We sell small flying toys through our own web shop and online marketplaces, and want to add a palm-size coaxial helicopter, flown indoors by infrared remote control.
Such toys come back because of parcel damage, broken rotors and poor hovering, so those matter as much to us as the first flight.

1. We expect to sell 200,000 a year. It is a cheap product, and cost leads every choice.
2. A beginner must be able to hover it without constant correction, and to make it climb, turn, and fly forward and back. Full-throttle lift must be at least 1.3 times its weight.
3. Flying mass: 14 g at most.
4. Main rotors: 95 mm across at most. Below them, the aircraft may be 100 mm long and 23 mm wide. It may stand 70 mm high with its moving parts in any position.
5. It must fly for six minutes on one 3.7 V lithium cell and recharge within 40 minutes.
6. It must work with our present handset, which sends 38 kHz infrared and charges at 5 to 6 V through a two-way plug of 1.25 mm pitch, PicoBlade pattern.
7. A main blade that hits furniture must give way. A 10 cm drop onto a hard floor must do no harm.
8. The owner must be able to replace a main blade with a small cross-head screwdriver.
9. It is used in homes at 10 to 35 °C and 30 to 80 % humidity, without mechanical readjustment.
10. It needs an off switch that cuts the motors, and must stop them when a rotor is blocked or the signal is lost. EN 71 and ASTM F963 apply.
11. It must arrive ready to fly after 1 m drops in its parcel.
12. The maker will be an established toy firm with metal pressing, plastics moulding, decorating and assembly lines. Its suppliers cover castings, wire goods, machined parts, electronics, motors and cells.

## Design

**What hovering costs**

I plan for 12.3 g, or 0.121 N, on two 85 mm rotors. I estimate that hover takes 4,860 rpm and 0.66 mNm on each rotor. Power per rotor is then 0.66 mNm × 509 rad/s = 0.34 W. Thrust rises with the square of speed, so 5,900 rpm gives (5,900/4,860)² = 1.47 times the weight, on paper.

The other loads are about 2 N of outward pull on each blade at full throttle, and 0.121 N × 100 mm = 12 mJ in the 10 cm drop.

**Steering without servos**

A swashplate with two servos would steer precisely. At about 1.5 g each, and with the tail drive saved, the mass would reach 14.8 g and the lift ratio would fall to about 1.2. Both limits would be broken, and the price would rise.

I use three motors instead. The sum of the two rotor speeds gives climb and their difference gives yaw. A small tail propeller blows up or down, tips the body and so drives it forward or back.

A weighted flybar steadies the hover. Two links carry its tilt to the upper blade grip, which rocks about the blades' length and changes their pitch. The flybar is 53.6 mm long, with a 0.09 g steel slug moulded into each end. It leads the blades by 45°. The grip's ring meets the head at 15.4°, which stops the flybar at 17.6°.

**Two motors round one mast**

Direct drive fails, because hover needs 0.66 mNm and a 6 × 12 mm coreless motor stalls at 0.5 mNm. A 4 × 8 mm motor fails at any gear ratio: its best output is 0.1 mNm × 5,236 rad/s ÷ 4 = 0.13 W, against 0.34 W.

I choose two 6 × 12 mm motors with 7:35 gears of module 0.3. At 5,900 rotor rpm the motor turns at 29,500 rpm and gives 0.5 × (1 − 29,500/52,000) = 0.22 mNm. After 5:1 gearing at 90 % efficiency, that is 0.97 mNm at the rotor, which is what full throttle asks. A third of stall torque, the level I allow for a whole flight, gives 0.75 mNm against 0.66 in hover.

The upper rotor's shaft runs through the lower rotor's tube and can take a gear only where it comes out below. One motor therefore stands ahead of the mast with its pinion up, and the other behind it with its pinion down. They are the same part, and turning one over makes the rotors turn against each other.

**The mast and its end play**

The lower rotor sits on a stainless tube, 1.5 mm outside and 1.1 mm inside, in two brass bushes. The tube's middle stays 1.8 mm thick, so the top gear and lower hub are pressed home against shoulders and nobody sets their height.

The upper rotor has a 0.9 mm steel shaft with 0.1 mm of air round it in the tube. The lower bush guides its foot. Its top is guided by the acetal head, whose neck runs on the tube. A flat keys the head, and a cross screw bears in a notch in the shaft.

In flight the tube pushes up on the head, and the bottom gear's hub carries all the lift into the lower bush. Both rotors have 0.4 mm of end play. I need it because the nylon chassis swells in humid rooms and the lengths scatter. The 2.6 mm pinions stay in mesh as the 1.2 mm gears rise.

**Blades that give way**

A rigid blade would pass a furniture strike into the gears. Each blade here swings on a 2.0 mm post. The lower ones fold 115° each way, the upper ones 77.5° one way and 90° the other, and spinning straightens them. Each screw draws the cap down on the post's top, so the slot stays 1.0 mm high round the 0.9 mm root however tight the screw is. Beside the 2.1 mm hole the root has 2 × 0.5 × 0.9 mm of nylon, so the stress is 2 N ÷ 0.9 mm² = 2.2 MPa.

**A narrow body balanced on the mast**

Laid flat near the balance point, the 30 × 12 mm circuit board would be pierced by the mast. I stand it on edge along the right side and set both motors 1.3 mm to the left. The cell goes in the nose, where its 2.2 g × 19.6 mm = 43 g·mm outweighs the tail motor's 0.46 g × 54 mm = 25 g·mm. The difference helps to balance boom and board.

The tail motor stands 54 mm behind the mast to keep its propeller out of the lower rotor's disc. At 48 mm the two discs would overlap by 4.5 mm, with 1.9 mm between them in height, and a hard landing could make them touch. Now 54 − 10 − 42.5 = 1.5 mm lies between them. I estimate that these 6 mm of boom add 6 g·mm behind the mast. Setting the cell 2 mm further forward gives back 2.2 g × 2 mm = 4.4 g·mm, and the longer canopy nose about the rest.

The tail motor is 4 × 8 mm and drives the 20 mm propeller directly. At 35,000 rpm it gives 0.1 × (1 − 35/50) = 0.03 mNm, which I estimate is what the propeller takes.

**Pieces and moulds**

At this volume every plastic piece is injection moulded. Most are PA6, which fills walls of 0.6 to 0.7 mm.

- **Chassis:** one moulding carries the gear tray, motor rings, cell shelf, boom and tail cup. A separate boom would add a joint. Mould halves close on a middle web, with slides from above and below. The motor rings spring on three flats, and the flat facing the mast sets the gear centres at 6.3 mm.
- **Side frames:** these are open plates with 0.6 mm walls. The left one also closes the boom's wire channel.
- **Skids:** one piece holds runners, gear guard and two posts that keep the motors in. The guard is a cup with a closed floor and a pocket for the rear pinion. Its wall ends 0.2 mm above the resting gear's teeth; a shallow dish would leave them open to hair. In flight the gear rises by its 0.4 mm of end play, so the top 0.2 mm of the teeth stands out of the cup.
- **Gear lid:** this PA6 plate closes the gear tray, where hair could otherwise get in from above. Its skirt is 0.08 mm wider than the tray, whose thin wall springs and holds it, and 0.3 mm stay free round the gear's hub. It costs a moulding and, with the deeper guard, about 0.25 g.
- **Canopy:** this is polypropylene, so its ears can spring over two pegs. One screw holds it below.
- **Gears, head and links:** the large gears, head and links are acetal because they run or snap. Pinions are PA6.
- **Metal pieces:** bushes are turned. The tube is cut from drawn stock and ground. Shaft and pivot pin are cut from wire, and the flybar weights are headed from it.

**Bought parts and wires**

I buy the three motors, a 75 mAh cell of at most 15 × 10 × 7.5 mm, tape, switch, receiver, lamp, the matching two-pin socket and 14 thread-forming screws. Cell and main motors have soldered leads. Two enamelled wires run through the boom to the tail motor. The slide switch works a transistor that cuts the supply to all three motors.

**Building and mending it**

Bushes and motors go into the chassis, then the board and both side frames. The outer tube drops in from above with its gear, and the lid is pressed into the tray over it. Then the lower hub is pressed on with its blades, while the gear's hub stands on the upper bush and takes the push. The inner shaft comes up from below, and the finished head goes on top. Skids, cell and canopy close the job.

For a lower blade, two screws free the cap, which slides up the tube. For an upper blade the head screw comes out as well, because its head overhangs the ring. Replacing a main motor means taking off the canopy, the skids and the upper rotor, whose gear lies under both cans, and unsoldering its leads. For the rear motor the right frame comes off too.

**Check against the brief**

- **Volume and cost:** the processes suit 200,000 a year; not costed. Prices for moulds, bought parts and assembly must come in before release.
- **Steady hover and control:** to be tested.
- **Lift, 1.3 times weight:** 1.47 on paper with 3.7 V at the motors; to be tested. A ratio of 1.3 takes 3.7 V × (0.19/0.5 + 27,700/52,000) = 3.4 V, and the cell can run down to 3.0 V. Its voltage under load must be worked out, and a faster motor winding chosen if it drops below 3.4 V within the six minutes. Full throttle takes 0.97 mNm against 0.75 for continuous use, so it is for short climbs.
- **Mass, 14 g:** met by estimate at 12.3 g.
- **Size:** met as modelled. The rotors are 85 mm across (limit 95). The body is 96 mm long with the propeller in line (limit 100), and 20 mm wide with it across (limit 23). Height is just under 60 mm with the flybar tilted (limit 70).
- **Six minutes:** 0.66 A × 0.1 h = 66 of 75 mAh; to be tested.
- **Recharge, 40 minutes:** 75 mAh ÷ 0.18 A = 25 minutes before the current tapers; to be tested.
- **Handset:** met for plug (PicoBlade, 1.25 mm), charging voltage (5 to 6 V) and infrared frequency (38 kHz). The buyer has still to give its command code and the plug's polarity.
- **Strikes and 10 cm drop:** blades fold; a lower blade that dips passes 1.5 mm ahead of the propeller. The drop is to be tested. The lamp hangs 1.9 mm above the floor, and I estimate that the skids spring 1.2 mm.
- **Blade change:** met, with the extra screw on the upper rotor.
- **Temperature and humidity:** to be tested. By estimate the end play can shrink to 0.08 mm.
- **Off switch:** met, as it cuts the one supply that feeds all three motors. The lost-signal stop isn't in the design yet and must be written into the controller's program. Blocked-rotor and lost-signal stops, and both toy standards, are to be tested, with loose hair at both gears first.
- **Parcel drops:** the packaging isn't designed yet. It must keep rotors and flybar off the parcel's walls; then the 1 m drops are to be tested.

The main weak spot is the bottom gear. Its cup is open above, because the shaft and the rear pinion reach down into it, and 1.9 mm stay free between its rim and the front motor. In flight the teeth also stand 0.2 mm above that rim. Hair can still get in there. That holds up the release until a cover, split round shaft and pinion, closes the gap above the cup, and both gears have passed a test with loose hair. The model doesn't have this cover yet, nor the room for it: only 0.5 mm lies between the risen gear and the rear motor. For a 0.6 mm wall with 0.3 mm of air above the gear, that motor must move up by 0.4 mm.

design.py (build123d, millimetres) builds the pieces and their assembly, and ends with product, the parts list, where each made piece names the folder of its shop programs. Its other words: bodies: what moves as one, the first standing still; joins: how the copies of a body hold; joints: a tree, each at 0 in the pose drawn; holds_by: the pair that keeps a setting, or hand, or load; flexible: thin and springy; stops: copies that meet at the end of a range; loops: pins that close a linkage; couples: gears, screws, belts and cables; cables: drawn only; order: each copy with the way it comes from, and how far; show: about six seconds of the product at work; in_place: wound, tied or threaded where it sits; yearly: how many are made in a year; spec: the ratings, loads, sizes and flows of such a product; turn: leaves its place by turning; drives: what moves each axis; balances: it walks, flies, swims or balances. Part 1 of 2:

FILE: design.py
"""Mini coaxial infrared helicopter. The mast is the z axis, the tail points to +x, the left side is -y."""
import functools
from math import acos, asin, atan2, comb, cos, degrees, hypot, pi, radians, sin, sqrt, tan

from build123d import *


HEIGHT, ROTOR_D, PROP_D = 51, 85, 20
WALL, DRAFT, PLAY, LEAD_IN = 0.7, 1.0, 0.1, 0.15
RUNNING, CLOSE, PRESS = 0.2, 0.05, 0.02  # play of moulded holes, and of the pivots that steer the rotor; interference of seats on a knurl, whose crests bite deeper
SLOPE = tan(radians(DRAFT))

# Thread-forming cross-head screws with low pan heads, which the plastic locks
SCREW_D, SCREW_HEAD_D, SCREW_HEAD_H, PILOT_D, CLEAR_D, BOSS_D = 1.2, 2.3, 0.6, 0.95, 1.3, 2.4
SHORT_SCREW_L, SCREW_L, LONG_SCREW_L, PILOT_SPARE = 3, 4, 6, 0.5
SMALL_SCREW_D, SMALL_PILOT_D, SMALL_CLEAR_D = 1.0, 0.8, 1.1  # those of the blades and the head
SET_SCREW_L, SET_HEAD_D, SET_POINT = 3, 2.5, 0.05  # the head screw reaches the floor of its notch before its head meets the boss
SCREW_PITCH = {SCREW_D: 0.4, SMALL_SCREW_D: 0.35}
PIN_D, PIN_KNURL_L, PIN_POINT = 0.8, 2, 0.1  # the flybar's pin

# Mast
TUBE_D, TUBE_BORE, TUBE_Z, HEAD_Z = 1.5, 1.1, 10.3, 39.3
TUBE_STOP_D, STOP_LEAD = 1.8, 0.08  # top gear and lower hub are pressed home on the tube's unground middle, which their small lead-ins leave as a shoulder
JOURNAL_L = 1.5  # the head's oiled neck runs on the tube's top, and bears the lower rotor's lift on its ground end
TUBE_TOP = HEAD_Z + JOURNAL_L
SHAFT_D, SHAFT_Z, SHAFT_TOP, SHAFT_POINT = 0.9, 5.8, 48.2, 0.1  # it stands free in the tube, guided by the lower bush and the head
SHAFT_BORE = SHAFT_D + CLOSE
SHAFT_FLAT, FLAT_Z, NOTCH_Y, NOTCH_L, KEY_PLAY = 0.3, 45.2, 0.05, 1.3, 0.02  # the flat keys the head, and the screw's end bears in the notch
BUSH_D, BUSH_BORE, BUSH_SHANK, BUSH_LEAD, BUSH_FLANGE_D, BUSH_FLANGE = 2.5, 1.55, 3.0, 0.1, 3.4, 0.3
BUSH_STEP = 0.9  # the lower bush guides the inner shaft up to here and the tube beyond
BUSH_SEAT, BUSH_MOUTH = BUSH_SHANK + 0.2, 0.25  # the seat's chamfer clears the radius under the flange
END_PLAY = 0.4  # of both rotors, with head and bottom gear home on the shaft's ends; they rise by it in flight

# Gears: 20 degree involute, the pinion shifted out and the wheel in
MODULE, GEAR_TEETH, PINION_TEETH, SHIFT, BACKLASH = 0.3, 35, 7, 0.5, 0.08
RATIO, CENTRES = GEAR_TEETH / PINION_TEETH, MODULE * (GEAR_TEETH + PINION_TEETH) / 2
GEAR_D, GEAR_W, GEAR_WEB, GEAR_RECESS_D, GEAR_HUB_D, GEAR_BLEND = 10.9, 1.2, 0.8, 7.7, 3.1, 0.18
GEAR_ROOT_D, PINION_D, PINION_ROOT_D, PINION_W, PINION_RELIEF = 9.45, 2.9, 1.55, 2.6, 0.03  # the teeth stay in mesh with their centres 0.12 too far apart
BORE_FLOOR, BORE_VENT_D = 0.4, 0.5  # pinions and bottom gear are pressed on until the shaft meets this floor
BOTTOM_GEAR_Z, TOP_GEAR_Z, TOP_HUB_TOP, BOTTOM_HUB_Z = 6.9, 23.5, 26.9, SHAFT_Z - BORE_FLOOR
GEAR_ROOM = 0.3  # between the side frames and the bottom gear as it stands in flight
GEAR_ROOM_Z = BOTTOM_GEAR_Z + GEAR_W + END_PLAY + GEAR_ROOM

# Coreless motors, 6 mm for the rotors, since 4 mm ones leave no thrust to climb with
MOTOR_D, MOTOR_L, AXLE_D, AXLE_OUT, AXLE_IN = 6.0, 12, 0.8, 2.5, 2.0
TAIL_MOTOR_D, TAIL_MOTOR_L, TAIL_AXLE_D, TAIL_AXLE_OUT = 4.0, 8, 0.7, 2.7
MOTOR_Y, REAR_MOTOR_Z = -1.3, 9.0  # both stand off to the left and leave the right side to the board
MOTOR_X = sqrt(CENTRES ** 2 - MOTOR_Y ** 2)
FRONT_MOTOR, REAR_MOTOR = (-MOTOR_X, MOTOR_Y), (MOTOR_X, MOTOR_Y)
# The cans are smooth, so their thin rings spring on three flats: the gap between the flats, and their bite.
# Round a main motor the two outer flats bite, and push the can on the third, which the mast's column backs and which sets the gears' centres
CAN_FIT, TAIL_CAN_FIT = (0.1, 0.07), (0.2, 0.1)

# Chassis
CHASSIS_Z, TRAY_Z, FLOOR_Z, RIM_Z = 9.0, 22.2, 22.9, 26.0
TRAY_R, TRAY_NOSE_R, TRAY_NOSE_X, COLUMN_D, MAST_BORE = 6.5, 3.9, 5.1, 3.8, 1.9
TRAY_DIMPLE, TRAY_DIMPLE_D, DIMPLE_DEPTH = (-4.8, 23.6), 2.0, 0.12
LID_PRESS = 0.08  # the lid's skirt is wider than the tray by this, and the thin walls spring
RING_D, RING_H, REAR_RING_Z, LEAD_HOLE_D = 7.4, 2.4, 17.2, 3.0
SKID_SCREW_X, SEAT_Z = (-10.2, 10.2), 7.6
CANOPY_SCREW_X, CANOPY_PAD_Z, CANOPY_SEAT_Z = -13.9, 4.2, 5.1
PEG, PEG_D, PEG_ROOT_D, PEG_SHOULDER_Y, PEG_Y = (1.6, 22.0), 1.3, 1.6, 7.2, 9.3
LOW_POST, DOWEL_POST, REAR_POST = (9.7, 9.3), (11.3, 15.8), (24.4, 17.7)
LEFT_POST, RIGHT_POST, TAIL_POST = (-0.5, 19.4), (-2.4, 18.9), (46.8, 18.5)
DOWEL_D, DOWEL_POST_D = 1.0, 1.9
RAIL_REST, BOARD_REST, REST_D = (-MOTOR_X, 11.9), (0, 10.4), 1.2  # they back the left frame's front and the charging socket
WEB = [(-9.4, SEAT_Z), (-9.4, 10.2), (-1.5, 10.2), (-1.5, CHASSIS_Z), (11.0, CHASSIS_Z), (12.4, 15.0), (12.4, 20.4), (2.9, 20.4), (2.9, 22.4), (-9.9, 22.4), (-9.9, 17.2)]
WEB_WINDOWS = [(-9.2, -3.1, TRAY_Z - MOTOR_L + RING_H, TRAY_Z - RING_H), (3.1, 9.2, REAR_MOTOR_Z + RING_H, REAR_RING_Z)]
STRUT, STRUT_W = [(6.0, 23.4), (8.9, 23.0), (11.8, 21.0), (10.5, 21.0), (8.6, 22.3), (6.0, 22.6)], 1.6

# Boom, fin and tail cup
BOOM_Z, BOOM_H, BOOM_W, BOOM_R, BOOM_X, SPLIT_Y = 20.1, 2.2, 3.0, 0.7, 8.6, -0.5
BOOM_TOP, BOOM_BOTTOM = BOOM_Z + BOOM_H / 2, BOOM_Z - BOOM_H / 2
DUCT, DUCT_H, DUCT_Y, DUCT_PORT = (12.8, 52.2), 0.8, 0.8, 1.2
DECK, DECK_T = [(BOOM_X, -2.8), (17.0, -2.8), (22.4, -1.3), (22.4, 1.2), (19.0, 2.4), (BOOM_X, 2.4)], 0.6
UPPER_FIN = [(44.7, 21.0), (45.8, 22.6), (49.2, 24.0), (48.3, 21.0)]
LOWER_FIN = [(44.4, 19.2), (48.3, 12.4), (50.7, 12.4), (48.7, 17.6), (48.7, 19.2)]
TAIL_X, CUP_D, CUP_Z, CUP_TOP = 54, 5.6, 16.9, 26.0  # the propeller stays clear of the lower rotor's disc
CUP_NUB_D, CUP_NUB_H, CUP_SLOT, CUP_DIMPLE_D, CUP_DIMPLE_PITCH = 1.5, 0.7, (-1.9, -0.9, -0.6, 0.6), 1.1, 6
CUP_FLOOR, CUP_LEDGE, CUP_LEDGE_X = CUP_Z + 0.6, 0.4, 1.2  # the motor stands on a ledge, and its wires turn forward under it
CUP_WINDOW, CUP_WINDOW_W, CUP_WINDOW_H = (54.6, 21.8), 1.7, 4.0
COVER_X, COVER_END, TAIL_BOSS_Y = 22.7, 51.8, SCREW_L - BOOM_W / 2
TAIL_MOTOR_Z = CUP_FLOOR + CUP_LEDGE + TAIL_MOTOR_L

# Side frames
SIDE_WALL, LEFT_Y, RAIL_Y, RAIL_Z, SHOULDER_Z, CREASE_X, SIDE_END = 0.6, -5.6, -6.2, 12.5, 14.4, 12.8, 26.2
LEFT_OUTLINE = [(-9.5, 8.5), (8.0, 8.5), (10.6, 8.2), (SIDE_END, 15.8), (SIDE_END, BOOM_TOP), (-3.0, BOOM_TOP), (-9.5, 13.5)]
SIDE_WINDOW, FRONT_WINDOW = (1.0, 8.9, 14.7, 19.0), [(-6.2, 14.7), (-1.0, 14.7), (-1.0, 16.0), (-3.6, 18.2)]
REAR_WINDOW = [(13.7, 19.0), (13.7, 11.8), (21.1, 15.9), (21.1, 19.0)]
RAIL_SLOTS = [(-6.6, -0.6, 9.8, 11.3), (1.8, 7.7, 9.8, 11.3)]
LOBE_D, DOWEL_RECESS, DOWEL_BOSS_Y = 2.9, 0.4, -4.3
RIGHT_Y, RIGHT_CREASE_X, RIGHT_LEAN, REAR_POST_Y, HEEL_R = 5.3, 19.0, 12, 3.9, 3.0
RIGHT_OUTLINE = [(-2.2, GEAR_ROOM_Z), (8.0, GEAR_ROOM_Z), (10.6, 8.3), (SIDE_END, 16.4), (SIDE_END, BOOM_TOP), (-4.6, BOOM_TOP), (-4.6, 14.0), (-2.2, 11.6)]

# Control board, standing on edge along the right side: outline and places as (x, z)
BOARD_Y, BOARD_T, EDGE_ANGLE, EDGE_START = 2.8, 0.6, 18, (11.4, 8.7)
BOARD_FACE, BOARD_FRONT, BOARD_BACK, BOARD_Z, BOARD_TOP = BOARD_Y + BOARD_T, -8.4, 21.5, 9.4, 20.8
BOARD_NOTCH_D = 3.0
# Slide switch to the PCM12 pattern: three terminals behind it, a solder tab at each corner and two pegs; places are from the middle of its front
SWITCH_ALONG, SWITCH_UP, SWITCH, KNOB, KNOB_TRAVEL = 5.6, 0.75, (6.7, 2.6, 1.4), (1.3, 1.5, 1.0), 1.5
SWITCH_TERMINALS, SWITCH_TABS, SWITCH_PEGS, SWITCH_PEG_D, SWITCH_HOLE_D = (-2.25, 0.75, 2.25), (0.25, 2.35), [(-1.5, 1.27), (1.5, 1.27)], 0.8, 0.9
SOCKET_AT, SOCKET, SOCKET_PITCH, SOCKET_ROW, SOCKET_HOLE_D = (2.9, 12.6), (4.25, 3.2, 4.2), 1.25, 0.45, 0.5  # Molex PicoBlade 53047-0210, its pins off the middle
RECEIVER, RECEIVER_LENS_D, RECEIVER_PITCH, RECEIVER_TILT = (4.8, 5.5, 2.2), 2.8, 1.5, 55
RECEIVER_ALONG, RECEIVER_UP, RECEIVER_LEG, LEG_W, LEG_FOOT = 5.4, 2.2, 2.3, 0.4, 1.2
RECEIVER_SHIN, RECEIVER_LIFT, RECEIVER_HOLE_D, PIN_TAIL = 3.2, 0.2, 0.7, 0.4  # its legs run up the board and through it above the switch
LED_AT, LED_D, LED_FLANGE_D, LED_L, LED_PITCH, LED_PAD_Z = (-5.9, 6.0, 7.1), 3.0, 3.8, 5.2, 2.54, 11.0  # T-1; it stays off the floor while the skids spring

# Cell in the nose, on a sloping shelf
CELL, CELL_SEAL, CELL_EDGE_R, CELL_AT, CELL_TILT = (15, 10, 7.5), (2, 4), 1.0, (-19.6, 14.6), 51  # size 751015 at its largest; length and thickness of its sealed end
TAPE, SHELF_L, SHELF_W = (8, 5, 0.5), 11, 5.6

# Skids
TRACK, RUNNER_D, COLLAR_D, COLLAR_L, RUNNER_END, TIP_X, TIP_RISE, TIP_BEND_X = 15.8, 1.2, 1.8, 1.7, 10.0, -19.5, 1.6, -14.5
RUNNER_Z = COLLAR_D / 2
LEG_X, LEG_Y, LEG_WIDTH, LEG_T, KNEE_R = (-9.8, 7.4), 7.2, 1.4, 0.9, 2.3
ANKLE_Z, ANKLE_R = 3.0, 4  # the legs flare out to the runners, but don't tuck in under their knees
GUARD_R, GUARD_Z, GUARD_TOP, GUARD_RIM = 6.4, 4.2, SEAT_Z - LEG_T, 8.3  # the rim stays under the side frames
GUARD_TONGUE_W, GUARD_BRIDGE, PINION_ROOM_D, PAD_D = 5.0, (0, LEG_X[1], -4.1, 2.5), 3.6, 3.4
KEEPERS, KEEPER_D = [((-8.5, -1.8), TRAY_Z - MOTOR_L), ((8.3, -2.5), REAR_MOTOR_Z)], 1.0  # a post under each main motor keeps it in its seat

# Canopy: control points of its guide curves as x, half width, bottom, top, height of the widest line, fullness
CANOPY_GUIDE = [(-31.6, 0.6, 10.4, 11.7, 11.0, 2.0), (-31.6, 4.4, 6.6, 15.9, 11.3, 2.3), (-27.0, 6.4, 5.0, 17.0, 11.3, 3.4),
                (-26.0, 8.0, 4.6, 25.7, 12.8, 3.2), (-7.0, 8.0, 4.2, 26.2, 14.3, 3.3)]
SEAM_W, SEAM_H = 0.2, 0.08
NOSE_WALL, INSIDE_FULLER, CANOPY_PAD_D, CORE_X = 0.8, 1.22, 2.8, (-20, 10)  # the inside is squarer, for an even wall at the cell's corners
CANOPY_EDGE = [(-12.4, -5), (-12.4, 6.6), (-9.5, 13.4), (-7.9, 21.2), (-8.9, 22.7), (-10.3, 24.2), (-12.0, 26.2)]
EAR = [(-12.0, 13.9), (-9.6, 13.4), (-6.4, 13.5), (-3.0, 14.2), (0.5, 15.4), (2.7, 16.9), (4.1, 20.4), (3.4, 22.8), (1.4, 24.5), (-1.4, 25.2), (-4.8, 24.3), (-7.9, 21.5), (-12.0, 18.0)]
EAR_CROWN, EAR_REACH, EAR_HALF, EAR_SWELL, EAR_SLANT, EAR_BASE_Y, EAR_Y = (-2.0, 19.4), 10.0, 7.4, 3.0, 18, 6.1, 7.2  # the ears are flat inside, not dished

# Blades: x from the hinge to the tip, y toward the leading edge
HINGE_R, ROOT_R, ROOT_T, BLADE_T, EDGE_T, FORK_T = 5.6, 1.55, 0.9, 0.75, 0.5, 0.6  # as thin as the mould fills
BLADE_TIP, FLAT_X, WIDEST_X = ROTOR_D / 2 - HINGE_R - 0.2, 2.3, 8.2
ROOT_SECTION, TIP_SECTION = (3.9, 0.3, -5.7, -4.3, 0.7), (2.5, -0.4, -4.1, -3.0, 0.4)  # leading y and z, trailing y and z, camber
BLADE_SPARE = 0.5
CONING = 1.5
HUB_Z, HUB_L, HUB_W, SLEEVE_D, SLEEVE_H = 32.2, 14.2, 2 * ROOT_R, 2.6, 4.8
# Each blade swings on a post. Its screw draws the cap down on the post's top, which stands in a socket there, and leaves the root free
POST_D, POST_SOCKET, POST_LEAD, FORK_GAP = 2 * SMALL_SCREW_D, 0.25, 0.08, ROOT_T + PLAY
FORK_Z, NUT_D, NUT_Z, CAP_PAD_H = FORK_GAP / 2 + FORK_T, 2.4, -2.8, 0.2

# Head, upper grip, flybar and links
GRIP_Z, LINK_L, LEAD = 43.4, 6.2, 45
FLYBAR_Z = GRIP_Z + LINK_L
NECK_D = 2.9  # as thin round the journal as the mould fills
CROSS_R, CROSS_W, CROSS_Z = 2.6, 1.2, (40.9, 44.7)
BLOCK, DOME_R, SET_SCREW_Z, SET_BOSS_Y, SET_BOSS_D = (3.5, 2.6), 3.5, 46.6, 2.6, 2.0
GRIP_R, GRIP_BORE_R = 3.9, 3.0
TRUNNION_D, TRUNNION_END = 0.9, 3.3
FLYBAR_L, ROD_D, WEIGHT_D, WEIGHT_L, FLARE_D, FLARE_L = 53.6, 1.1, 3.4, 5.5, 1.8, 1.6
SLUG_D, SLUG_L, SLUG_HOLE_D, SLUG_HOLE_L = 2.0, 4.1, 0.9, 1.4  # steel weights, moulded in; a pin holds each by its hole
SLUG_X = (FLYBAR_L - WEIGHT_L - SLUG_L) / 2
YOKE_L, YOKE_H, YOKE_RAIL = 12.2, 1.7, 0.8
YOKE_W = BLOCK[1] + 2 * YOKE_RAIL
PIN_L = YOKE_W  # it is pressed in between two flat anvils, flush with both rails
STUD, STUD_D, STUD_NECK_D, STUD_NECK_L, STUD_TIP, BALL_D = (5.4, 3.3), 1.4, 0.9, 1.0, 1.5, 1.5
STUD_ROOT, GRIP_STUD_ROOT = 1.5, 1.9
EYE_D, EYE_T, LINK_W = 2.9, 0.9, 1.1
EYE_SLIT = 0.4  # a closed eye would tear on a ball large enough for the mould's tolerance

# Tail propeller
PROP_Z = 27.2  # the blades sit low on their hub, 1.9 under the lower rotor
PROP_HUB_D, PROP_HUB_Z, PROP_CHORD, PROP_T, PROP_PITCH = 2.3, (26.3, 29.1), 3.6, 0.6, (-20, -10)

# Ranges: the blades fold until their roots meet the hub or the grip
LOWER_FOLD, UPPER_FOLD = (-115, 115), (-77.5, 90)

LOWER_AT, UPPER_AT, PROP_AT, FLYBAR_TILT = -20, 3, -84, 17.5
LOWER_SWING, UPPER_SWING = (22, 26), (-7, -19)

BOTTOM = (Align.CENTER, Align.CENTER, Align.MIN)
TOP = (Align.CENTER, Align.CENTER, Align.MAX)


# ---------------------------------------------------------------- shared features

def side(y):
    """The plane at y, with sketch coordinates (x, z); its normal points to the left."""
    return Plane.XZ.offset(-y)


def span(x0, x1, z0, z1):
    return [(x0, z0), (x1, z0), (x1, z1), (x0, z1)]


def outline(points, radius=0.0):
    if sum(a[0] * b[1] - b[0] * a[1] for a, b in zip(points, [*points[1:], points[0]])) < 0:
        points = points[::-1]
    with BuildSketch() as shape:
        Polygon(*points, align=None)
        if radius:
            fillet(shape.vertices(), radius)
    return shape.sketch


def disc(at, d):
    with BuildSketch() as shape:
        with Locations(at):
            Circle(d / 2)
    return shape.sketch


def pear(big, small, reach):
    """A circle round the origin and a smaller one ahead of it, with their tangents."""
    a = acos((big - small) / reach)
    with BuildSketch() as shape:
        Circle(big)
        with Locations((-reach, 0)):
            Circle(small)
        add(outline([(-big * cos(a), big * sin(a)), (-reach - small * cos(a), small * sin(a)), (-reach - small * cos(a), -small * sin(a)), (-big * cos(a), -big * sin(a))]))
    return shape.sketch


def across(sketch, y0, y1, mode=Mode.ADD):
    """Extrudes a side view from y0 to y1."""
    extrude(side(y0) * sketch, y1 - y0, dir=(0, 1, 0), mode=mode)


def upright(sketch, z0, z1, mode=Mode.ADD):
    """Extrudes a plan from z0 to z1."""
    extrude(Plane.XY.offset(z0) * sketch, z1 - z0, dir=(0, 0, 1), mode=mode)


def along(sketch, x0, x1, mode=Mode.ADD):
    """Extrudes a section (y, z) from x0 to x1."""
    extrude(Plane.YZ.offset(x0) * sketch, x1 - x0, dir=(1, 0, 0), mode=mode)


def seat(at, d, mouth, floor, mode=Mode.SUBTRACT, lead=LEAD_IN):
    """An upright bore of diameter d, with a lead-in at its mouth."""
    upright(disc(at, d), *sorted((mouth, floor)), mode)
    with Locations(Plane((*at, mouth), z_dir=(0, 0, floor - mouth))):
        Cone(d / 2 + lead, d / 2, lead, align=BOTTOM, mode=mode)


def stopped_seat(d, mouth, end):
    """A seat on the axis, whose shaft stops on a vented floor inside the hub's end."""
    seat((0, 0), d, mouth, end + (BORE_FLOOR if mouth > end else -BORE_FLOOR))
    upright(disc((0, 0), BORE_VENT_D), *sorted((mouth, end)), Mode.SUBTRACT)


def crush_bore(at, d, fit, by_mast=False):
    """The plan of a bore with three flats that grip the diameter d; one of the gaps between them points forward. With by_mast, one flat faces the mast and only touches."""
    gap, bite = fit
    corner, mean, shift = (degrees(atan2(at[1], at[0])), 2 * bite / 3, -2 * bite / 3) if by_mast else (180, bite, 0)
    with BuildSketch() as plan:
        with Locations(at):
            Circle(d / 2 + gap)
            with Locations(Rot(0, 0, corner) * Pos(shift, 0)):
                RegularPolygon(d - 2 * mean, 3, mode=Mode.INTERSECT)
    return plan.sketch


def taper(start, end, d, mode=Mode.ADD):
    """A drafted round boss or hole that is d across at its end."""
    way = Vector(end) - Vector(start)
    with Locations(Plane(start, z_dir=way)):
        Cone(d / 2 + way.length * SLOPE, d / 2, way.length, align=BOTTOM, mode=mode)


def post(at, y0, y1, d, mode=Mode.ADD):
    taper((at[0], y0, at[1]), (at[0], y1, at[1]), d, mode)


def teeth(count, shift, tip_d, root_d, backlash=0.0, relief=0.0):
    """The outline of a spur gear with a tooth on +x. Under the base circle the flanks are drawn in by relief, for the other gear's tips."""
    pressure, pitch_r = radians(20), MODULE * count / 2
    base_r, root_r = pitch_r * cos(pressure), root_d / 2
    thick = MODULE * (pi / 2 + 2 * shift * tan(pressure)) - backlash
    involute = lambda r: tan(acos(base_r / r)) - acos(base_r / r)
    half = lambda r: thick / (2 * pitch_r) + involute(pitch_r) - involute(max(r, base_r))
    polar = lambda r, a: (r * cos(a), r * sin(a))
    foot = half(root_r) - relief / root_r
    radii = [base_r + (tip_d / 2 - base_r) * f for f in (0, 0.15, 0.4, 0.7, 1)]
    with BuildLine() as tooth:
        for way in (-1, 1):
            Line(polar(root_r, way * foot), polar(base_r, way * half(base_r)))
            Spline(*[polar(r, way * half(r)) for r in radii])
        RadiusArc(polar(tip_d / 2, half(tip_d / 2)), polar(tip_d / 2, -half(tip_d / 2)), tip_d / 2)
        RadiusArc(polar(root_r, 2 * pi / count - foot), polar(root_r, foot), root_r)
    with BuildSketch() as shape:
        make_face([edge.rotate(Axis.Z, 360 * k / count) for k in range(count) for edge in tooth.edges()])
    return shape.sketch


def on_edge(distance, up=0.0):
    """A place (x, z) measured along the board's sloping edge and up from it."""
    a = radians(EDGE_ANGLE)
    return (EDGE_START[0] + distance * cos(a) - up * sin(a), EDGE_START[1] + distance * sin(a) + up * cos(a))


def on_cell(distance, up):
    """A place (x, z) measured from the cell's middle, along it and through it."""
    a = radians(CELL_TILT)
    return (CELL_AT[0] + distance * cos(a) - up * sin(a), CELL_AT[1] + distance * sin(a) + up * cos(a))


# ---------------------------------------------------------------- chassis

SHELF_UP = -CELL[2] / 2 - TAPE[2]
REAR_SEAT_Z = REAR_MOTOR_Z + MOTOR_L


@functools.cache
def chassis_from_above():
    """What is cored from above: gear tray, upper bush seat, pinion hole and tail motor seat."""
    with BuildPart() as room:
        upright(pear(TRAY_R - SIDE_WALL, TRAY_NOSE_R - SIDE_WALL, TRAY_NOSE_X), FLOOR_Z, RIM_Z)
        seat((0, 0), BUSH_D - PRESS, FLOOR_Z, FLOOR_Z - BUSH_SEAT, Mode.ADD, BUSH_MOUTH)
        taper((0, 0, FLOOR_Z - BUSH_SEAT), (0, 0, (FLOOR_Z + CHASSIS_Z) / 2), MAST_BORE)
        upright(disc(FRONT_MOTOR, PINION_D + 0.3), TRAY_Z, FLOOR_Z)
        upright(crush_bore((TAIL_X, 0), TAIL_MOTOR_D, TAIL_CAN_FIT), CUP_FLOOR, CUP_TOP)
        upright(outline(span(TAIL_X + CUP_LEDGE_X, TAIL_X + CUP_D, -CUP_D, CUP_D)), CUP_FLOOR, CUP_FLOOR + CUP_LEDGE, Mode.SUBTRACT)
        upright(Pos(TAIL_X, 0) * outline(span(*CUP_SLOT), 0.3), CUP_Z, CUP_FLOOR)
    return room.part


@functools.cache
def chassis_from_below():
    """What is cored from below: both motor seats, the lower bush seat and three pilot holes."""
    with BuildPart() as room:
        upright(crush_bore(FRONT_MOTOR, MOTOR_D, CAN_FIT, by_mast=True), CANOPY_SEAT_Z, TRAY_Z)
        upright(crush_bore(REAR_MOTOR, MOTOR_D, CAN_FIT, by_mast=True), CANOPY_SEAT_Z, REAR_SEAT_Z)
        upright(disc(REAR_MOTOR, LEAD_HOLE_D), REAR_SEAT_Z, REAR_SEAT_Z + SIDE_WALL)
        seat((0, 0), BUSH_D - PRESS, CHASSIS_Z, CHASSIS_Z + BUSH_SEAT, Mode.ADD, BUSH_MOUTH)
        taper((0, 0, CHASSIS_Z + BUSH_SEAT), (0, 0, (FLOOR_Z + CHASSIS_Z) / 2), MAST_BORE)
        for x in SKID_SCREW_X:
            upright(disc((x, 0), PILOT_D), CANOPY_SEAT_Z, GUARD_TOP + SCREW_L + PILOT_SPARE)
        upright(disc((CANOPY_SCREW_X, 0), PILOT_D), CANOPY_SEAT_Z, CANOPY_PAD_Z + SCREW_L + PILOT_SPARE)
    return room.part


@functools.cache
def chassis_from_left():
    """What is cored from the left past the middle: the wire duct and the tail screw's hole."""
    with BuildPart() as room:
        across(outline(span(*DUCT, BOOM_Z - DUCT_H / 2, BOOM_Z + DUCT_H / 2)), SPLIT_Y, DUCT_Y)
        across(outline(span(DUCT[0], DUCT[0] + DUCT_PORT, BOOM_Z - DUCT_H / 2, BOOM_Z + DUCT_H / 2)), SPLIT_Y, BOOM_W / 2)
        across(disc(TAIL_POST, PILOT_D), SPLIT_Y, TAIL_BOSS_Y)
        add(chassis_from_above(), mode=Mode.SUBTRACT)
    return room.part


def boom_section():
    return outline(span(-BOOM_W / 2, BOOM_W / 2, BOOM_BOTTOM, BOOM_TOP), BOOM_R)


def motor_ring(x, y):
    """The plan of a motor's ring; straight flanks tie it to the web."""
    with BuildSketch() as plan:
        add(disc((x, y), RING_D))
        add(outline(span(x - RING_D / 2, x + RING_D / 2, y, WALL / 2)))
    return plan.sketch


@functools.cache
def make_chassis():
    left_inside, rail_inside = LEFT_Y + SIDE_WALL, RAIL_Y + SIDE_WALL
    shelf_foot, shelf_top = on_cell(-SHELF_L / 2, SHELF_UP - WALL / 2), on_cell(SHELF_L / 2, SHELF_UP - WALL / 2)
    with BuildPart() as chassis:
        # Gear tray, its underside drafted to both sides
        upright(pear(TRAY_R, TRAY_NOSE_R, TRAY_NOSE_X), TRAY_Z, RIM_Z)
        along(outline([(-TRAY_R, TRAY_Z + TRAY_R * SLOPE), (-RING_D / 2, TRAY_Z), (RING_D / 2, TRAY_Z), (TRAY_R, TRAY_Z + TRAY_R * SLOPE), (TRAY_R, RIM_Z), (-TRAY_R, RIM_Z)]), -2 * TRAY_R, TRAY_R, Mode.INTERSECT)
        with BuildPart(mode=Mode.SUBTRACT):
            across(disc(TRAY_DIMPLE, TRAY_DIMPLE_D), -TRAY_R, 0)
            upright(pear(TRAY_R - DIMPLE_DEPTH, TRAY_NOSE_R - DIMPLE_DEPTH, TRAY_NOSE_X), TRAY_Z, RIM_Z, Mode.SUBTRACT)
        # Middle web, mast column and motor rings
        across(outline([*WEB, shelf_top, shelf_foot, (CANOPY_SCREW_X, SEAT_Z)]), -WALL / 2, WALL / 2)
        for window in WEB_WINDOWS:
            across(outline(span(*window)), -WALL / 2, WALL / 2, Mode.SUBTRACT)
        upright(disc((0, 0), COLUMN_D), CHASSIS_Z, FLOOR_Z)
        for motor, foot, top in ((FRONT_MOTOR, TRAY_Z - MOTOR_L, (TRAY_Z - RING_H, FLOOR_Z)), (REAR_MOTOR, REAR_MOTOR_Z, (REAR_RING_Z, REAR_SEAT_Z + SIDE_WALL))):
            upright(motor_ring(*motor), foot, foot + RING_H)
            upright(motor_ring(*motor), *top)
        # Shelf for the cell
        across(outline([on_cell(a * SHELF_L / 2, SHELF_UP - b) for a, b in ((-1, 0), (-1, WALL), (1, WALL), (1, 0))]), -SHELF_W / 2, SHELF_W / 2)
        # Bosses for the skids and the canopy
        for x in SKID_SCREW_X:
            upright(disc((x, 0), BOSS_D), SEAT_Z, GUARD_TOP + SCREW_L + PILOT_SPARE + WALL)
        upright(disc((CANOPY_SCREW_X, 0), BOSS_D), CANOPY_SEAT_Z, CANOPY_PAD_Z + SCREW_L + PILOT_SPARE + SIDE_WALL)
        # Boom, with the deck and strut at its root, the fin and the tail cup
        along(boom_section(), BOOM_X, TAIL_X)
        across(outline(span(REAR_MOTOR[0] + RING_D / 2, TAIL_X, BOOM_BOTTOM, BOOM_TOP)), -BOOM_W / 2, SPLIT_Y, Mode.SUBTRACT)
        upright(outline(DECK), BOOM_TOP - DECK_T, BOOM_TOP)
        across(outline(STRUT), -STRUT_W / 2, STRUT_W / 2)
        for fin in (UPPER_FIN, LOWER_FIN):
            across(outline(fin, 0.2), -WALL / 2, WALL / 2)
        across(disc(TAIL_POST, BOSS_D), SPLIT_Y, TAIL_BOSS_Y)
        upright(disc((TAIL_X, 0), CUP_D), CUP_Z, CUP_TOP)
        upright(disc((TAIL_X, 0), CUP_NUB_D), CUP_Z - CUP_NUB_H, CUP_Z)
        for way in (-1, 1):
            across(disc((TAIL_X, CUP_WINDOW[1] + way * CUP_DIMPLE_PITCH / 2), CUP_DIMPLE_D), -CUP_D, DIMPLE_DEPTH - CUP_D / 2, Mode.SUBTRACT)
        with BuildSketch(Plane.XZ):
            with Locations(CUP_WINDOW):
                SlotOverall(CUP_WINDOW_H, CUP_WINDOW_W, rotation=90)
        extrude(amount=CUP_D, both=True, mode=Mode.SUBTRACT)
        with BuildSketch(side(SPLIT_Y)):
            with Locations((COVER_END - 1.5, BOOM_Z)):
                SlotOverall(4.4, BOOM_H + 2 * PLAY)
        extrude(amount=CUP_D, mode=Mode.SUBTRACT)
        # Posts for the side frames, the board and the canopy
        for at, y, d in ((LOW_POST, rail_inside, BOSS_D), (LOW_POST, RIGHT_Y, BOSS_D), (LEFT_POST, left_inside, BOSS_D), (RIGHT_POST, BOARD_Y, BOSS_D),
                         (REAR_POST, REAR_POST_Y, BOSS_D), (DOWEL_POST, DOWEL_BOSS_Y, DOWEL_POST_D), (DOWEL_POST, BOARD_Y, DOWEL_POST_D),
                         (RAIL_REST, rail_inside, REST_D), (BOARD_REST, BOARD_Y, REST_D)):
            post(at, 0, y, d)
        across(outline(span(REAR_POST[0] - BOSS_D / 2, REAR_POST[0] + BOSS_D / 2, REAR_POST[1], BOOM_BOTTOM)), 0, WALL)
        across(disc(DOWEL_POST, DOWEL_D), LEFT_Y + DOWEL_RECESS, BOARD_FACE + 1.0)
        for way in (-1, 1):
            post(PEG, 0, way * PEG_SHOULDER_Y, PEG_ROOT_D)
            post(PEG, way * PEG_SHOULDER_Y, way * PEG_Y, PEG_D)
        fillet([e for e in chassis.edges().filter_by(GeomType.CIRCLE) if abs(abs(e.arc_center.Y) - PEG_Y) < 0.01], 0.4)
        # Pilot holes, seats and ducts
        for at, y in ((LOW_POST, RAIL_Y), (LEFT_POST, LEFT_Y)):
            across(disc(at, PILOT_D), y, y + SHORT_SCREW_L + PILOT_SPARE, Mode.SUBTRACT)
        for at, y, length in ((LOW_POST, RIGHT_Y, SHORT_SCREW_L), (REAR_POST, REAR_POST_Y, SHORT_SCREW_L), (RIGHT_POST, RIGHT_Y, LONG_SCREW_L)):
            across(disc(at, PILOT_D), y + SIDE_WALL - length - PILOT_SPARE, y, Mode.SUBTRACT)
        add([chassis_from_above(), chassis_from_below(), chassis_from_left()], mode=Mode.SUBTRACT)
    return chassis.part


@functools.cache
def make_gear_lid():
    """It lies on the tray's rim at z = 0; its skirt ends above the top gear as that stands in flight."""
    big, small = (r - SIDE_WALL + LID_PRESS / 2 for r in (TRAY_R, TRAY_NOSE_R))
    skirt = TOP_GEAR_Z + GEAR_W + END_PLAY + GEAR_ROOM - RIM_Z
    with BuildPart() as lid:
        upright(pear(TRAY_R, TRAY_NOSE_R, TRAY_NOSE_X), 0, SIDE_WALL)
        upright(pear(big, small, TRAY_NOSE_X), skirt, 0)
        upright(pear(big - SIDE_WALL, small - SIDE_WALL, TRAY_NOSE_X), skirt, 0, Mode.SUBTRACT)
        upright(disc((0, 0), GEAR_HUB_D + 2 * GEAR_ROOM), 0, SIDE_WALL, Mode.SUBTRACT)
    return lid.part


def left_form(inset):
    """All that lies inside the left frame's outer face moved in by inset."""
    lean = (-BOOM_W / 2 - LEFT_Y) / (SIDE_END - CREASE_X)
    taper_y = lambda x: LEFT_Y + inset * hypot(1, lean) + (x - CREASE_X) * lean
    with BuildPart() as form:
        along(outline([(RAIL_Y + inset, 0), (RAIL_Y + inset, RAIL_Z), (LEFT_Y + inset, SHOULDER_Z), (LEFT_Y + inset, HEIGHT), (20, HEIGHT), (20, 0)]), -20, SIDE_END)
        upright(outline([(-20, taper_y(-20)), (SIDE_END, taper_y(SIDE_END)), (SIDE_END, 20), (-20, 20)]), 0, HEIGHT, Mode.INTERSECT)
    return form.part


def side_view(points, windows):
    """A side frame's outline, with its screw lobe, the notch for the canopy's peg and its windows."""
    with BuildSketch() as view:
        add(outline(points))
        fillet([v for v in view.vertices() if v.X < CREASE_X], 0.8)
        fillet(view.vertices().group_by(Axis.X)[-1].sort_by(Axis.Y)[0], HEEL_R)
        add(disc(LOW_POST, LOBE_D))
        add(disc(PEG, PEG_ROOT_D + 4 * PLAY), mode=Mode.SUBTRACT)
        add(windows, mode=Mode.SUBTRACT)
    return view.sketch


@functools.cache
def make_left_frame():
    windows = [outline(span(*SIDE_WINDOW), 1.2), outline(REAR_WINDOW, 0.9), outline(FRONT_WINDOW, 0.5), *(outline(span(*s), 0.5) for s in RAIL_SLOTS)]
    with BuildPart() as cover:
        along(boom_section(), COVER_X, COVER_END)
        across(outline(span(COVER_X, COVER_END, BOOM_BOTTOM, BOOM_TOP)), -BOOM_W / 2, SPLIT_Y, Mode.INTERSECT)
        fillet(cover.edges().filter_by(Axis.Y).group_by(Axis.X)[-1], 0.3)
        across(disc(TAIL_POST, BOSS_D), -BOOM_W / 2, SPLIT_Y)
    with BuildPart() as frame:
        add(left_form(0))
        add(left_form(SIDE_WALL), mode=Mode.SUBTRACT)
        across(side_view(LEFT_OUTLINE, windows), RAIL_Y, 0, Mode.INTERSECT)
        # The cover that shuts the boom's wire duct
        with BuildPart():
            add(left_form(0))
            across(outline(span(COVER_X, SIDE_END, BOOM_BOTTOM, BOOM_TOP)), RAIL_Y, SPLIT_Y, Mode.INTERSECT)
        add(cover.part)
        with BuildPart(mode=Mode.SUBTRACT):
            add(left_form(SIDE_WALL))
            across(outline(span(COVER_X, SIDE_END - 1.5, BOOM_BOTTOM + SIDE_WALL, BOOM_TOP - SIDE_WALL)), RAIL_Y, SPLIT_Y, Mode.INTERSECT)
        # Relief for the bottom gear inside the lower edge
        upright(disc((0, 0), GEAR_D + 2 * GEAR_ROOM), BOTTOM_GEAR_Z, GEAR_ROOM_Z, Mode.SUBTRACT)
        # Socket for the chassis' dowel, and screw holes
        across(disc(DOWEL_POST, DOWEL_POST_D + 0.9), LEFT_Y + SIDE_WALL / 2, DOWEL_BOSS_Y)
        across(disc(DOWEL_POST, DOWEL_POST_D), LEFT_Y, LEFT_Y + DOWEL_RECESS, Mode.SUBTRACT)
        across(disc(DOWEL_POST, DOWEL_D + RUNNING), LEFT_Y, DOWEL_BOSS_Y, Mode.SUBTRACT)
        for at in (LOW_POST, LEFT_POST, TAIL_POST):
            across(disc(at, CLEAR_D), RAIL_Y, 0, Mode.SUBTRACT)
    return frame.part


def right_form(out):
    """All that lies inside the right frame's inner face moved out by out."""
    lean = radians(RIGHT_LEAN)
    crease = RIGHT_CREASE_X + out * tan(lean / 2)
    with BuildPart() as form:
        upright(outline([(-20, -20), (-20, RIGHT_Y + out), (crease, RIGHT_Y + out), (TAIL_X, RIGHT_Y + out - (TAIL_X - crease) * tan(lean)), (TAIL_X, -20)]), 0, HEIGHT)
    return form.part


@functools.cache
def make_right_frame():
    x, z = SOCKET_AT
    socket = outline(span(x - SOCKET[0] / 2 - 0.3, x + SOCKET[0] / 2 + 0.3, z - SOCKET[1] / 2 - 0.3, z + SOCKET[1] / 2 + 0.3), 0.3)
    window = outline(span(SIDE_WINDOW[0], SIDE_WINDOW[1], z + SOCKET[1] / 2 + 1.5, SIDE_WINDOW[3]), 1.2)
    rear = outline([(px, max(pz, 13.6)) for px, pz in REAR_WINDOW], 0.9)
    with BuildPart() as frame:
        add(right_form(SIDE_WALL))
        add(right_form(0), mode=Mode.SUBTRACT)
        # The rear screw sits square in a pocket of the leaning wall
        across(disc(REAR_POST, SCREW_HEAD_D + 0.3 + 2 * SIDE_WALL), REAR_POST_Y, RIGHT_Y)
        add(right_form(SIDE_WALL), mode=Mode.INTERSECT)
        across(disc(REAR_POST, SCREW_HEAD_D + 0.3), REAR_POST_Y + SIDE_WALL, RIGHT_Y + SIDE_WALL, Mode.SUBTRACT)
        across(side_view(RIGHT_OUTLINE, [socket, window, rear]), 0, RIGHT_Y + SIDE_WALL, Mode.INTERSECT)
        # Two bosses press the board on the chassis' posts
        for at, d in ((RIGHT_POST, BOSS_D + PLAY), (DOWEL_POST, BOSS_D)):
            post(at, RIGHT_Y, BOARD_FACE, d)
        across(disc(DOWEL_POST, DOWEL_D + RUNNING), BOARD_FACE, RIGHT_Y + SIDE_WALL, Mode.SUBTRACT)
        for at in (LOW_POST, REAR_POST, RIGHT_POST):
            across(disc(at, CLEAR_D), BOARD_FACE, RIGHT_Y + SIDE_WALL, Mode.SUBTRACT)
    return frame.part


# ---------------------------------------------------------------- skids

def arch(inset):
    """All that lies under the legs' outer face moved in by inset, seen from the front."""
    foot, ankle, top = TRACK / 2 - inset, LEG_Y - inset, SEAT_Z - inset
    right = [(foot, RUNNER_Z), (ankle, ANKLE_Z), (ankle - (top - ANKLE_Z) * SLOPE, top)]
    with BuildSketch() as shape:
        add(outline(right + [(-y, z) for y, z in right[::-1]]))
        fillet(shape.vertices().group_by(Axis.Y)[1], ANKLE_R + inset)
        fillet(shape.vertices().group_by(Axis.Y)[-1], KNEE_R - inset)
    return shape.sketch


def runner_line(y):
    with BuildLine() as line:
        Line((RUNNER_END, y, RUNNER_Z), (TIP_BEND_X, y, RUNNER_Z))
        TangentArc((TIP_BEND_X, y, RUNNER_Z), (TIP_X, y, RUNNER_Z + TIP_RISE), tangent=(-1, 0, 0))
    return line.wire()


def guard_plan(inset):
    """The cup round the bottom gear, with its tongue to the front cross bar."""
    front = SKID_SCREW_X[0] + SCREW_HEAD_D / 2 + 0.15 + inset if inset else LEG_X[0]
    with BuildSketch() as plan:
        Circle(GUARD_R - inset)
        add(outline(span(front, 0, inset - GUARD_TONGUE_W / 2, GUARD_TONGUE_W / 2 - inset)))
    return plan.sketch


def rear_plate():
    x0, x1, x2 = LEG_X[1] - LEG_WIDTH / 2, LEG_X[1] + LEG_WIDTH / 2, SKID_SCREW_X[1] + 1.2
    with BuildSketch() as plan:
        add(outline([(x0, -4.8), (x1, -4.8), (x2, -1.2), (x2, 1.2), (x1, 4.8), (x0, 4.8)]))
        add(disc((SKID_SCREW_X[1], 0), PAD_D))
    return plan.sketch


@functools.cache
def make_skids():
    with BuildPart() as skids:
        # Gear guard, hung from both cross bars
        upright(guard_plan(0), GUARD_Z, GUARD_TOP)
        fillet(skids.faces().sort_by(Axis.Z)[0].edges().filter_by(GeomType.CIRCLE), 0.5)
        upright(outline(span(*GUARD_BRIDGE)), GUARD_TOP - WALL, SEAT_Z)
        upright(guard_plan(WALL), GUARD_Z + WALL, GUARD_TOP, Mode.SUBTRACT)
        # Its wall stands round the gear's teeth, with a pocket for the rear pinion
        for at, d in (((0, 0), 2 * GUARD_R), (REAR_MOTOR, PINION_ROOM_D + 2 * WALL)):
            upright(disc(at, d), GUARD_Z + WALL, GUARD_RIM)
        upright(disc((0, 0), 2 * (GUARD_R - WALL)), GUARD_Z + WALL, GUARD_RIM, Mode.SUBTRACT)
        # Two arches, each a cross bar with two legs
        for x in LEG_X:
            with BuildPart():
                along(arch(0), x - LEG_WIDTH / 2, x + LEG_WIDTH / 2)
                along(arch(LEG_T), x - LEG_WIDTH / 2, x + LEG_WIDTH / 2, Mode.SUBTRACT)
        upright(rear_plate(), GUARD_TOP, SEAT_Z)
        upright(disc((SKID_SCREW_X[0], 0), PAD_D - 0.6), GUARD_TOP, SEAT_Z)
        upright(disc(REAR_MOTOR, PINION_ROOM_D), GUARD_Z + 2 * WALL, GUARD_RIM, Mode.SUBTRACT)
        for x in SKID_SCREW_X:
            upright(disc((x, 0), CLEAR_D), GUARD_TOP, SEAT_Z, Mode.SUBTRACT)
            upright(disc((x, 0), SCREW_HEAD_D + 0.3), GUARD_Z, GUARD_TOP, Mode.SUBTRACT)
        for (at, motor_z), foot in zip(KEEPERS, (GUARD_Z + WALL, SEAT_Z)):
            taper((*at, foot), (*at, motor_z - PLAY), KEEPER_D)
        # Runners with a collar at each leg
        for y in (-TRACK / 2, TRACK / 2):
            with BuildPart() as runner:
                sweep(Plane.YZ.offset(RUNNER_END) * disc((y, RUNNER_Z), RUNNER_D), runner_line(y))
                fillet([e for f in runner.faces().filter_by(GeomType.PLANE) for e in f.edges()], 0.4)
                for x in LEG_X:
                    along(disc((y, RUNNER_Z), COLLAR_D), x - COLLAR_L / 2, x + COLLAR_L / 2)
    return skids.part


# ---------------------------------------------------------------- canopy

def canopy_rows(count=11):
    """Sections along the guide curves, closer together at nose and rear."""
    degree, shares = len(CANOPY_GUIDE) - 1, [(1 - cos(pi * k / count)) / 2 for k in range(1, count + 1)]
    return [[sum(comb(degree, k) * t ** k * (1 - t) ** (degree - k) * value for k, value in enumerate(curve)) for curve in zip(*CANOPY_GUIDE)] for t in shares]


def canopy_section(x, half, bottom, top, mid, full):
    """A full oval across x, as two curves that meet on the keel and the crown."""
    points = []
    for k in range(-6, 7):
        turn = pi * k / 12
        reach = (abs(cos(turn)) ** full + abs(sin(turn)) ** full) ** (-1 / full)
        points.append(Vector(half * reach * cos(turn), mid + (top - mid if k > 0 else mid - bottom) * reach * sin(turn)))
    with BuildSketch(Plane.YZ.offset(x)) as section:
        with BuildLine():
            add(Edge.make_spline(points, [Vector(way * half * pi / 12, 0) for way in (1, -1)], parameters=list(range(13)), scale=False))
            mirror(about=Plane.YZ)
        make_face()
    return section.sketch


@functools.cache
def canopy_room():
    """The inside, which widens all the way to the rear for the core."""
    _, half, bottom, top, _, _ = canopy_rows()[-4]
    middle, narrow, low = (top + bottom) / 2, 1 - WALL / half, 1 - 2 * WALL / (top - bottom)
    rows = [(x + NOSE_WALL, w * narrow, *(middle + (z - middle) * low for z in heights), 2 + (full - 2) * INSIDE_FULLER) for x, w, *heights, full in canopy_rows()]
    x, half, bottom, top, mid, full = rows[-1]
    draft = (CORE_X[1] - x) * SLOPE
    with BuildPart() as room:
        loft([canopy_section(*row) for row in rows])
        loft([canopy_section(*rows[-1]), canopy_section(CORE_X[1], half + draft, bottom - draft, top + draft, mid, full)])
    return room.part


def between_ears():
    """The plan of the gap between the ears' flat inner faces."""
    right = [(x, EAR_Y + (x - PEG[0]) * SLOPE) for x in CORE_X]
    return outline(right + [(x, -y) for x, y in right[::-1]])


def canopy_side_view():
    """All that lies ahead of the rear edge."""
    with BuildSketch() as view:
        with BuildLine():
            Polyline(CANOPY_EDGE[-1], (CANOPY_EDGE[-1][0], HEIGHT), (-35, HEIGHT), (-35, CANOPY_EDGE[0][1]), *CANOPY_EDGE[:4])
            Spline(*CANOPY_EDGE[3:])
        make_face()
    return view.sketch


def canopy_seam():
    """A thin slice that stands out of the skin as a fine bead over crown, nose and keel."""
    crown, keel = ([(row[0] - SEAM_H, row[k] + way * SEAM_H) for row in CANOPY_GUIDE] for k, way in ((3, 1), (2, -1)))
    with BuildSketch() as view:
        with BuildLine():
            for curve in (crown, keel):
                Bezier(*curve)
            for end in (0, -1):
                Line(crown[end], keel[end])
        make_face()
        add(canopy_side_view(), mode=Mode.INTERSECT)
    with BuildPart() as seam:
        across(view.sketch, -SEAM_W / 2, SEAM_W / 2)
    return seam.part


def ear_section(x):
    """The ear's swelling at x: a whole ellipse, whose inner side is cut flat later."""
    share = (x - EAR_CROWN[0]) / EAR_REACH
    size, middle = sqrt(1 - share ** 2), EAR_CROWN[1] + (x - EAR_CROWN[0]) * tan(radians(EAR_SLANT))
    with BuildSketch(Plane.YZ.offset(x)) as section:
        with Locations((EAR_BASE_Y, middle)):
            Ellipse(EAR_SWELL * size, EAR_HALF * size, rotation=180)
    return section.sketch


def ear_side_view():
    with BuildSketch() as view:
        with BuildLine():
            Spline(*EAR)
            Line(EAR[-1], EAR[0])
        make_face()
    return view.sketch


@functools.cache
def canopy_skin():
    with BuildPart() as ear:
        loft([ear_section(EAR_CROWN[0] + EAR_REACH * sin(radians(a))) for a in range(-75, 76, 25)])
        across(ear_side_view(), 0, 12, Mode.INTERSECT)
        upright(between_ears(), 0, HEIGHT, Mode.SUBTRACT)
    with BuildPart() as skin:
        loft([canopy_section(*row) for row in canopy_rows()])
        across(canopy_side_view(), -12, 12, Mode.INTERSECT)
        add([ear.part, ear.part.mirror(Plane.XZ)])
        upright(disc((CANOPY_SCREW_X, 0), CANOPY_PAD_D), CANOPY_PAD_Z, CANOPY_PAD_Z + WALL - PLAY)
        across(disc(PEG, PEG_D + 2 * PLAY), -12, 12, Mode.SUBTRACT)
    return skin.part

@functools.cache
def make_canopy():
    with BuildPart() as canopy:
        add(canopy_skin())
        add(canopy_seam())
        add(canopy_room(), mode=Mode.SUBTRACT)
        upright(disc((CANOPY_SCREW_X, 0), CLEAR_D), 0, SEAT_Z, Mode.SUBTRACT)
    return canopy.part


# ---------------------------------------------------------------- mast and gears

def make_tube():
    with BuildPart() as tube:
        Cylinder(TUBE_D / 2, TUBE_TOP - TUBE_Z, align=BOTTOM)
        upright(disc((0, 0), TUBE_STOP_D), TOP_HUB_TOP - TUBE_Z, HUB_Z - SLEEVE_H / 2 - TUBE_Z)
        Hole(TUBE_BORE / 2)
    return tube.part


def make_shaft():
    """Its foot, at z = 0, is knurled for the bottom gear. The flat turns the head so that its screw finds the notch."""
    notch, length = SET_SCREW_Z - SHAFT_Z, SHAFT_TOP - SHAFT_Z
    with BuildPart() as shaft:
        Cylinder(SHAFT_D / 2, length, align=BOTTOM)
        chamfer(shaft.edges().filter_by(GeomType.CIRCLE), SHAFT_POINT)
        upright(outline(span(-SHAFT_D, SHAFT_D, SHAFT_FLAT, SHAFT_D)), FLAT_Z - SHAFT_Z, length, Mode.SUBTRACT)
        upright(outline(span(-SHAFT_D, SHAFT_D, NOTCH_Y, SHAFT_D)), notch - NOTCH_L / 2, notch + NOTCH_L / 2, Mode.SUBTRACT)
    return shaft.part


def make_upper_bush():
    """The flange stands on z = 0, the knurled shank points down."""
    with BuildPart() as bush:
        Cylinder(BUSH_D / 2, BUSH_SHANK, align=TOP)
        chamfer(bush.edges().sort_by(Axis.Z)[0], BUSH_LEAD)
        Cylinder(BUSH_FLANGE_D / 2, BUSH_FLANGE, align=BOTTOM)
        upright(disc((0, 0), BUSH_BORE), -BUSH_SHANK, BUSH_FLANGE, Mode.SUBTRACT)
    return bush.part


def make_lower_bush():
    with BuildPart() as bush:
        add(make_upper_bush())
        upright(disc((0, 0), BUSH_BORE), -BUSH_STEP, BUSH_FLANGE)
        upright(disc((0, 0), SHAFT_BORE), -BUSH_STEP, BUSH_FLANGE, Mode.SUBTRACT)
    return bush.part


def gear_wheel(hub_z0, hub_z1, recess_z0):
    upright(teeth(GEAR_TEETH, -SHIFT, GEAR_D, GEAR_ROOT_D, BACKLASH), 0, GEAR_W)
    upright(disc((0, 0), GEAR_RECESS_D), recess_z0, recess_z0 + GEAR_W - GEAR_WEB, Mode.SUBTRACT)
    upright(disc((0, 0), GEAR_HUB_D), hub_z0, hub_z1)
    rings = [e for e in edges().filter_by(GeomType.CIRCLE) if e.is_closed and hub_z0 < e.arc_center.Z < hub_z1]
    fillet(rings, GEAR_BLEND)


@functools.cache
def make_top_gear():
    z0, z1 = FLOOR_Z + BUSH_FLANGE - TOP_GEAR_Z, TOP_HUB_TOP - TOP_GEAR_Z
    with BuildPart() as gear:
        gear_wheel(z0, z1, 0)
        seat((0, 0), TUBE_D - PRESS, z1, z0, lead=STOP_LEAD)
    return gear.part


@functools.cache
def make_bottom_gear():
    z0, z1 = BOTTOM_HUB_Z - BOTTOM_GEAR_Z, CHASSIS_Z - BUSH_FLANGE - END_PLAY - BOTTOM_GEAR_Z
    with BuildPart() as gear:
        gear_wheel(z0, z1, GEAR_WEB)
        stopped_seat(SHAFT_D - PRESS, z1, z0)
    return gear.part


@functools.cache
def make_pinion():
    with BuildPart() as pinion:
        upright(teeth(PINION_TEETH, SHIFT, PINION_D, PINION_ROOT_D, relief=PINION_RELIEF), 0, PINION_W)
        stopped_seat(AXLE_D - PRESS, 0, PINION_W)
    return pinion.part


# ---------------------------------------------------------------- blades and hubs

def blade_section(x, coning, upper, lower):
    """The cambered sheet at x, between two shares of its thickness; it flattens into the root."""
    out = (x - WIDEST_X) / (BLADE_TIP - WIDEST_X)
    lead_y, lead_z, trail_y, trail_z, camber = (a + (b - a) * out for a, b in zip(ROOT_SECTION, TIP_SECTION))
    t = min((x - FLAT_X) / (WIDEST_X - FLAT_X), 1)
    blend = t * (2 - t)
    y0, y1 = trail_y - BLADE_SPARE, lead_y + BLADE_SPARE

    def height(y, share):
        s = (y - trail_y) / (lead_y - trail_y)
        bow = 4 * s * (1 - s)
        middle, thick = trail_z + (lead_z - trail_z) * s + camber * bow, EDGE_T + (BLADE_T - EDGE_T) * bow
        return blend * (middle + x * tan(radians(coning))) + (ROOT_T + (thick - ROOT_T) * blend) * share

    def parabola(share):
        ends = height(y0, share), height(y1, share)
        return [(y0, ends[0]), ((y0 + y1) / 2, 2 * height((y0 + y1) / 2, share) - sum(ends) / 2), (y1, ends[1])]

    top, bottom = parabola(upper), parabola(lower)
    with BuildSketch(Plane.YZ.offset(x)) as section:
        with BuildLine():
            Bezier(*top)
            Line(top[-1], bottom[-1])
            Bezier(*bottom[::-1])
            Line(bottom[0], top[0])
        make_face()
    return section.sketch


def blade_sheet(coning, upper=0.5, lower=-0.5):
    with BuildPart() as sheet:
        extrude(blade_section(FLAT_X, coning, upper, lower), FLAT_X + ROOT_R + 8, dir=(-1, 0, 0))
        loft([blade_section(FLAT_X + (WIDEST_X - FLAT_X) * k / 4, coning, upper, lower) for k in range(5)])
        loft([blade_section(x, coning, upper, lower) for x in (WIDEST_X, (WIDEST_X + BLADE_TIP) / 2, BLADE_TIP + 1)])
    return sheet.part


def blade_plan():
    with BuildSketch() as plan:
        add(outline([(0, ROOT_R), (0, -ROOT_R), (3.6, -ROOT_R), (WIDEST_X - 0.3, ROOT_SECTION[2]), (BLADE_TIP, TIP_SECTION[2]), (BLADE_TIP, TIP_SECTION[0]), (5.4, ROOT_SECTION[0]), (3.0, ROOT_R)]))
        fillet([v for v in plan.vertices() if 1 < v.X < BLADE_TIP / 2], 2.0)
        fillet([v for v in plan.vertices() if v.X > BLADE_TIP / 2], 1.2)
        Circle(ROOT_R)
        Circle((POST_D + PLAY) / 2, mode=Mode.SUBTRACT)
    return plan.sketch


@functools.cache
def make_lower_blade():
    """It turns anticlockwise, seen from above."""
    with BuildPart() as blade:
        add(blade_sheet(CONING))
        upright(blade_plan(), -8, 4, Mode.INTERSECT)
    return blade.part


@functools.cache
def make_upper_blade():
    with BuildPart() as blade:
        add(blade_sheet(0))
        upright(blade_plan(), -8, 4, Mode.INTERSECT)
        mirror(about=Plane.XZ, mode=Mode.REPLACE)
    return blade.part


def blade_posts():
    """Two posts for the blades, each over a boss, with the pilot hole for a screw."""
    top = FORK_GAP / 2 + POST_SOCKET
    for x in (-HINGE_R, HINGE_R):
        upright(disc((x, 0), NUT_D), NUT_Z, -FORK_Z)
        upright(disc((x, 0), POST_D), -FORK_GAP / 2, top)
        chamfer(edges(Select.LAST).sort_by(Axis.Z)[-1], POST_LEAD)
        upright(disc((x, 0), SMALL_PILOT_D), NUT_Z, top, Mode.SUBTRACT)


def post_sockets():
    """Two sockets, which locate a cap on the posts, each under the pad for its screw's head."""
    for x in (-HINGE_R, HINGE_R):
        upright(disc((x, 0), NUT_D), FORK_Z, FORK_Z + CAP_PAD_H)
        upright(disc((x, 0), POST_D + CLOSE), FORK_GAP / 2, FORK_GAP / 2 + POST_SOCKET, Mode.SUBTRACT)
        upright(disc((x, 0), SMALL_CLEAR_D), FORK_GAP / 2, FORK_Z + CAP_PAD_H, Mode.SUBTRACT)


def hub_plate(way):
    """A plate above (1) or below (-1) the blade roots, with its half of the sleeve."""
    upright(outline(span(-HUB_L / 2, HUB_L / 2, -HUB_W / 2, HUB_W / 2), 0.4), *sorted((way * FORK_GAP / 2, way * FORK_Z)))
    upright(disc((0, 0), SLEEVE_D), *sorted((way * FORK_Z, way * SLEEVE_H / 2)))
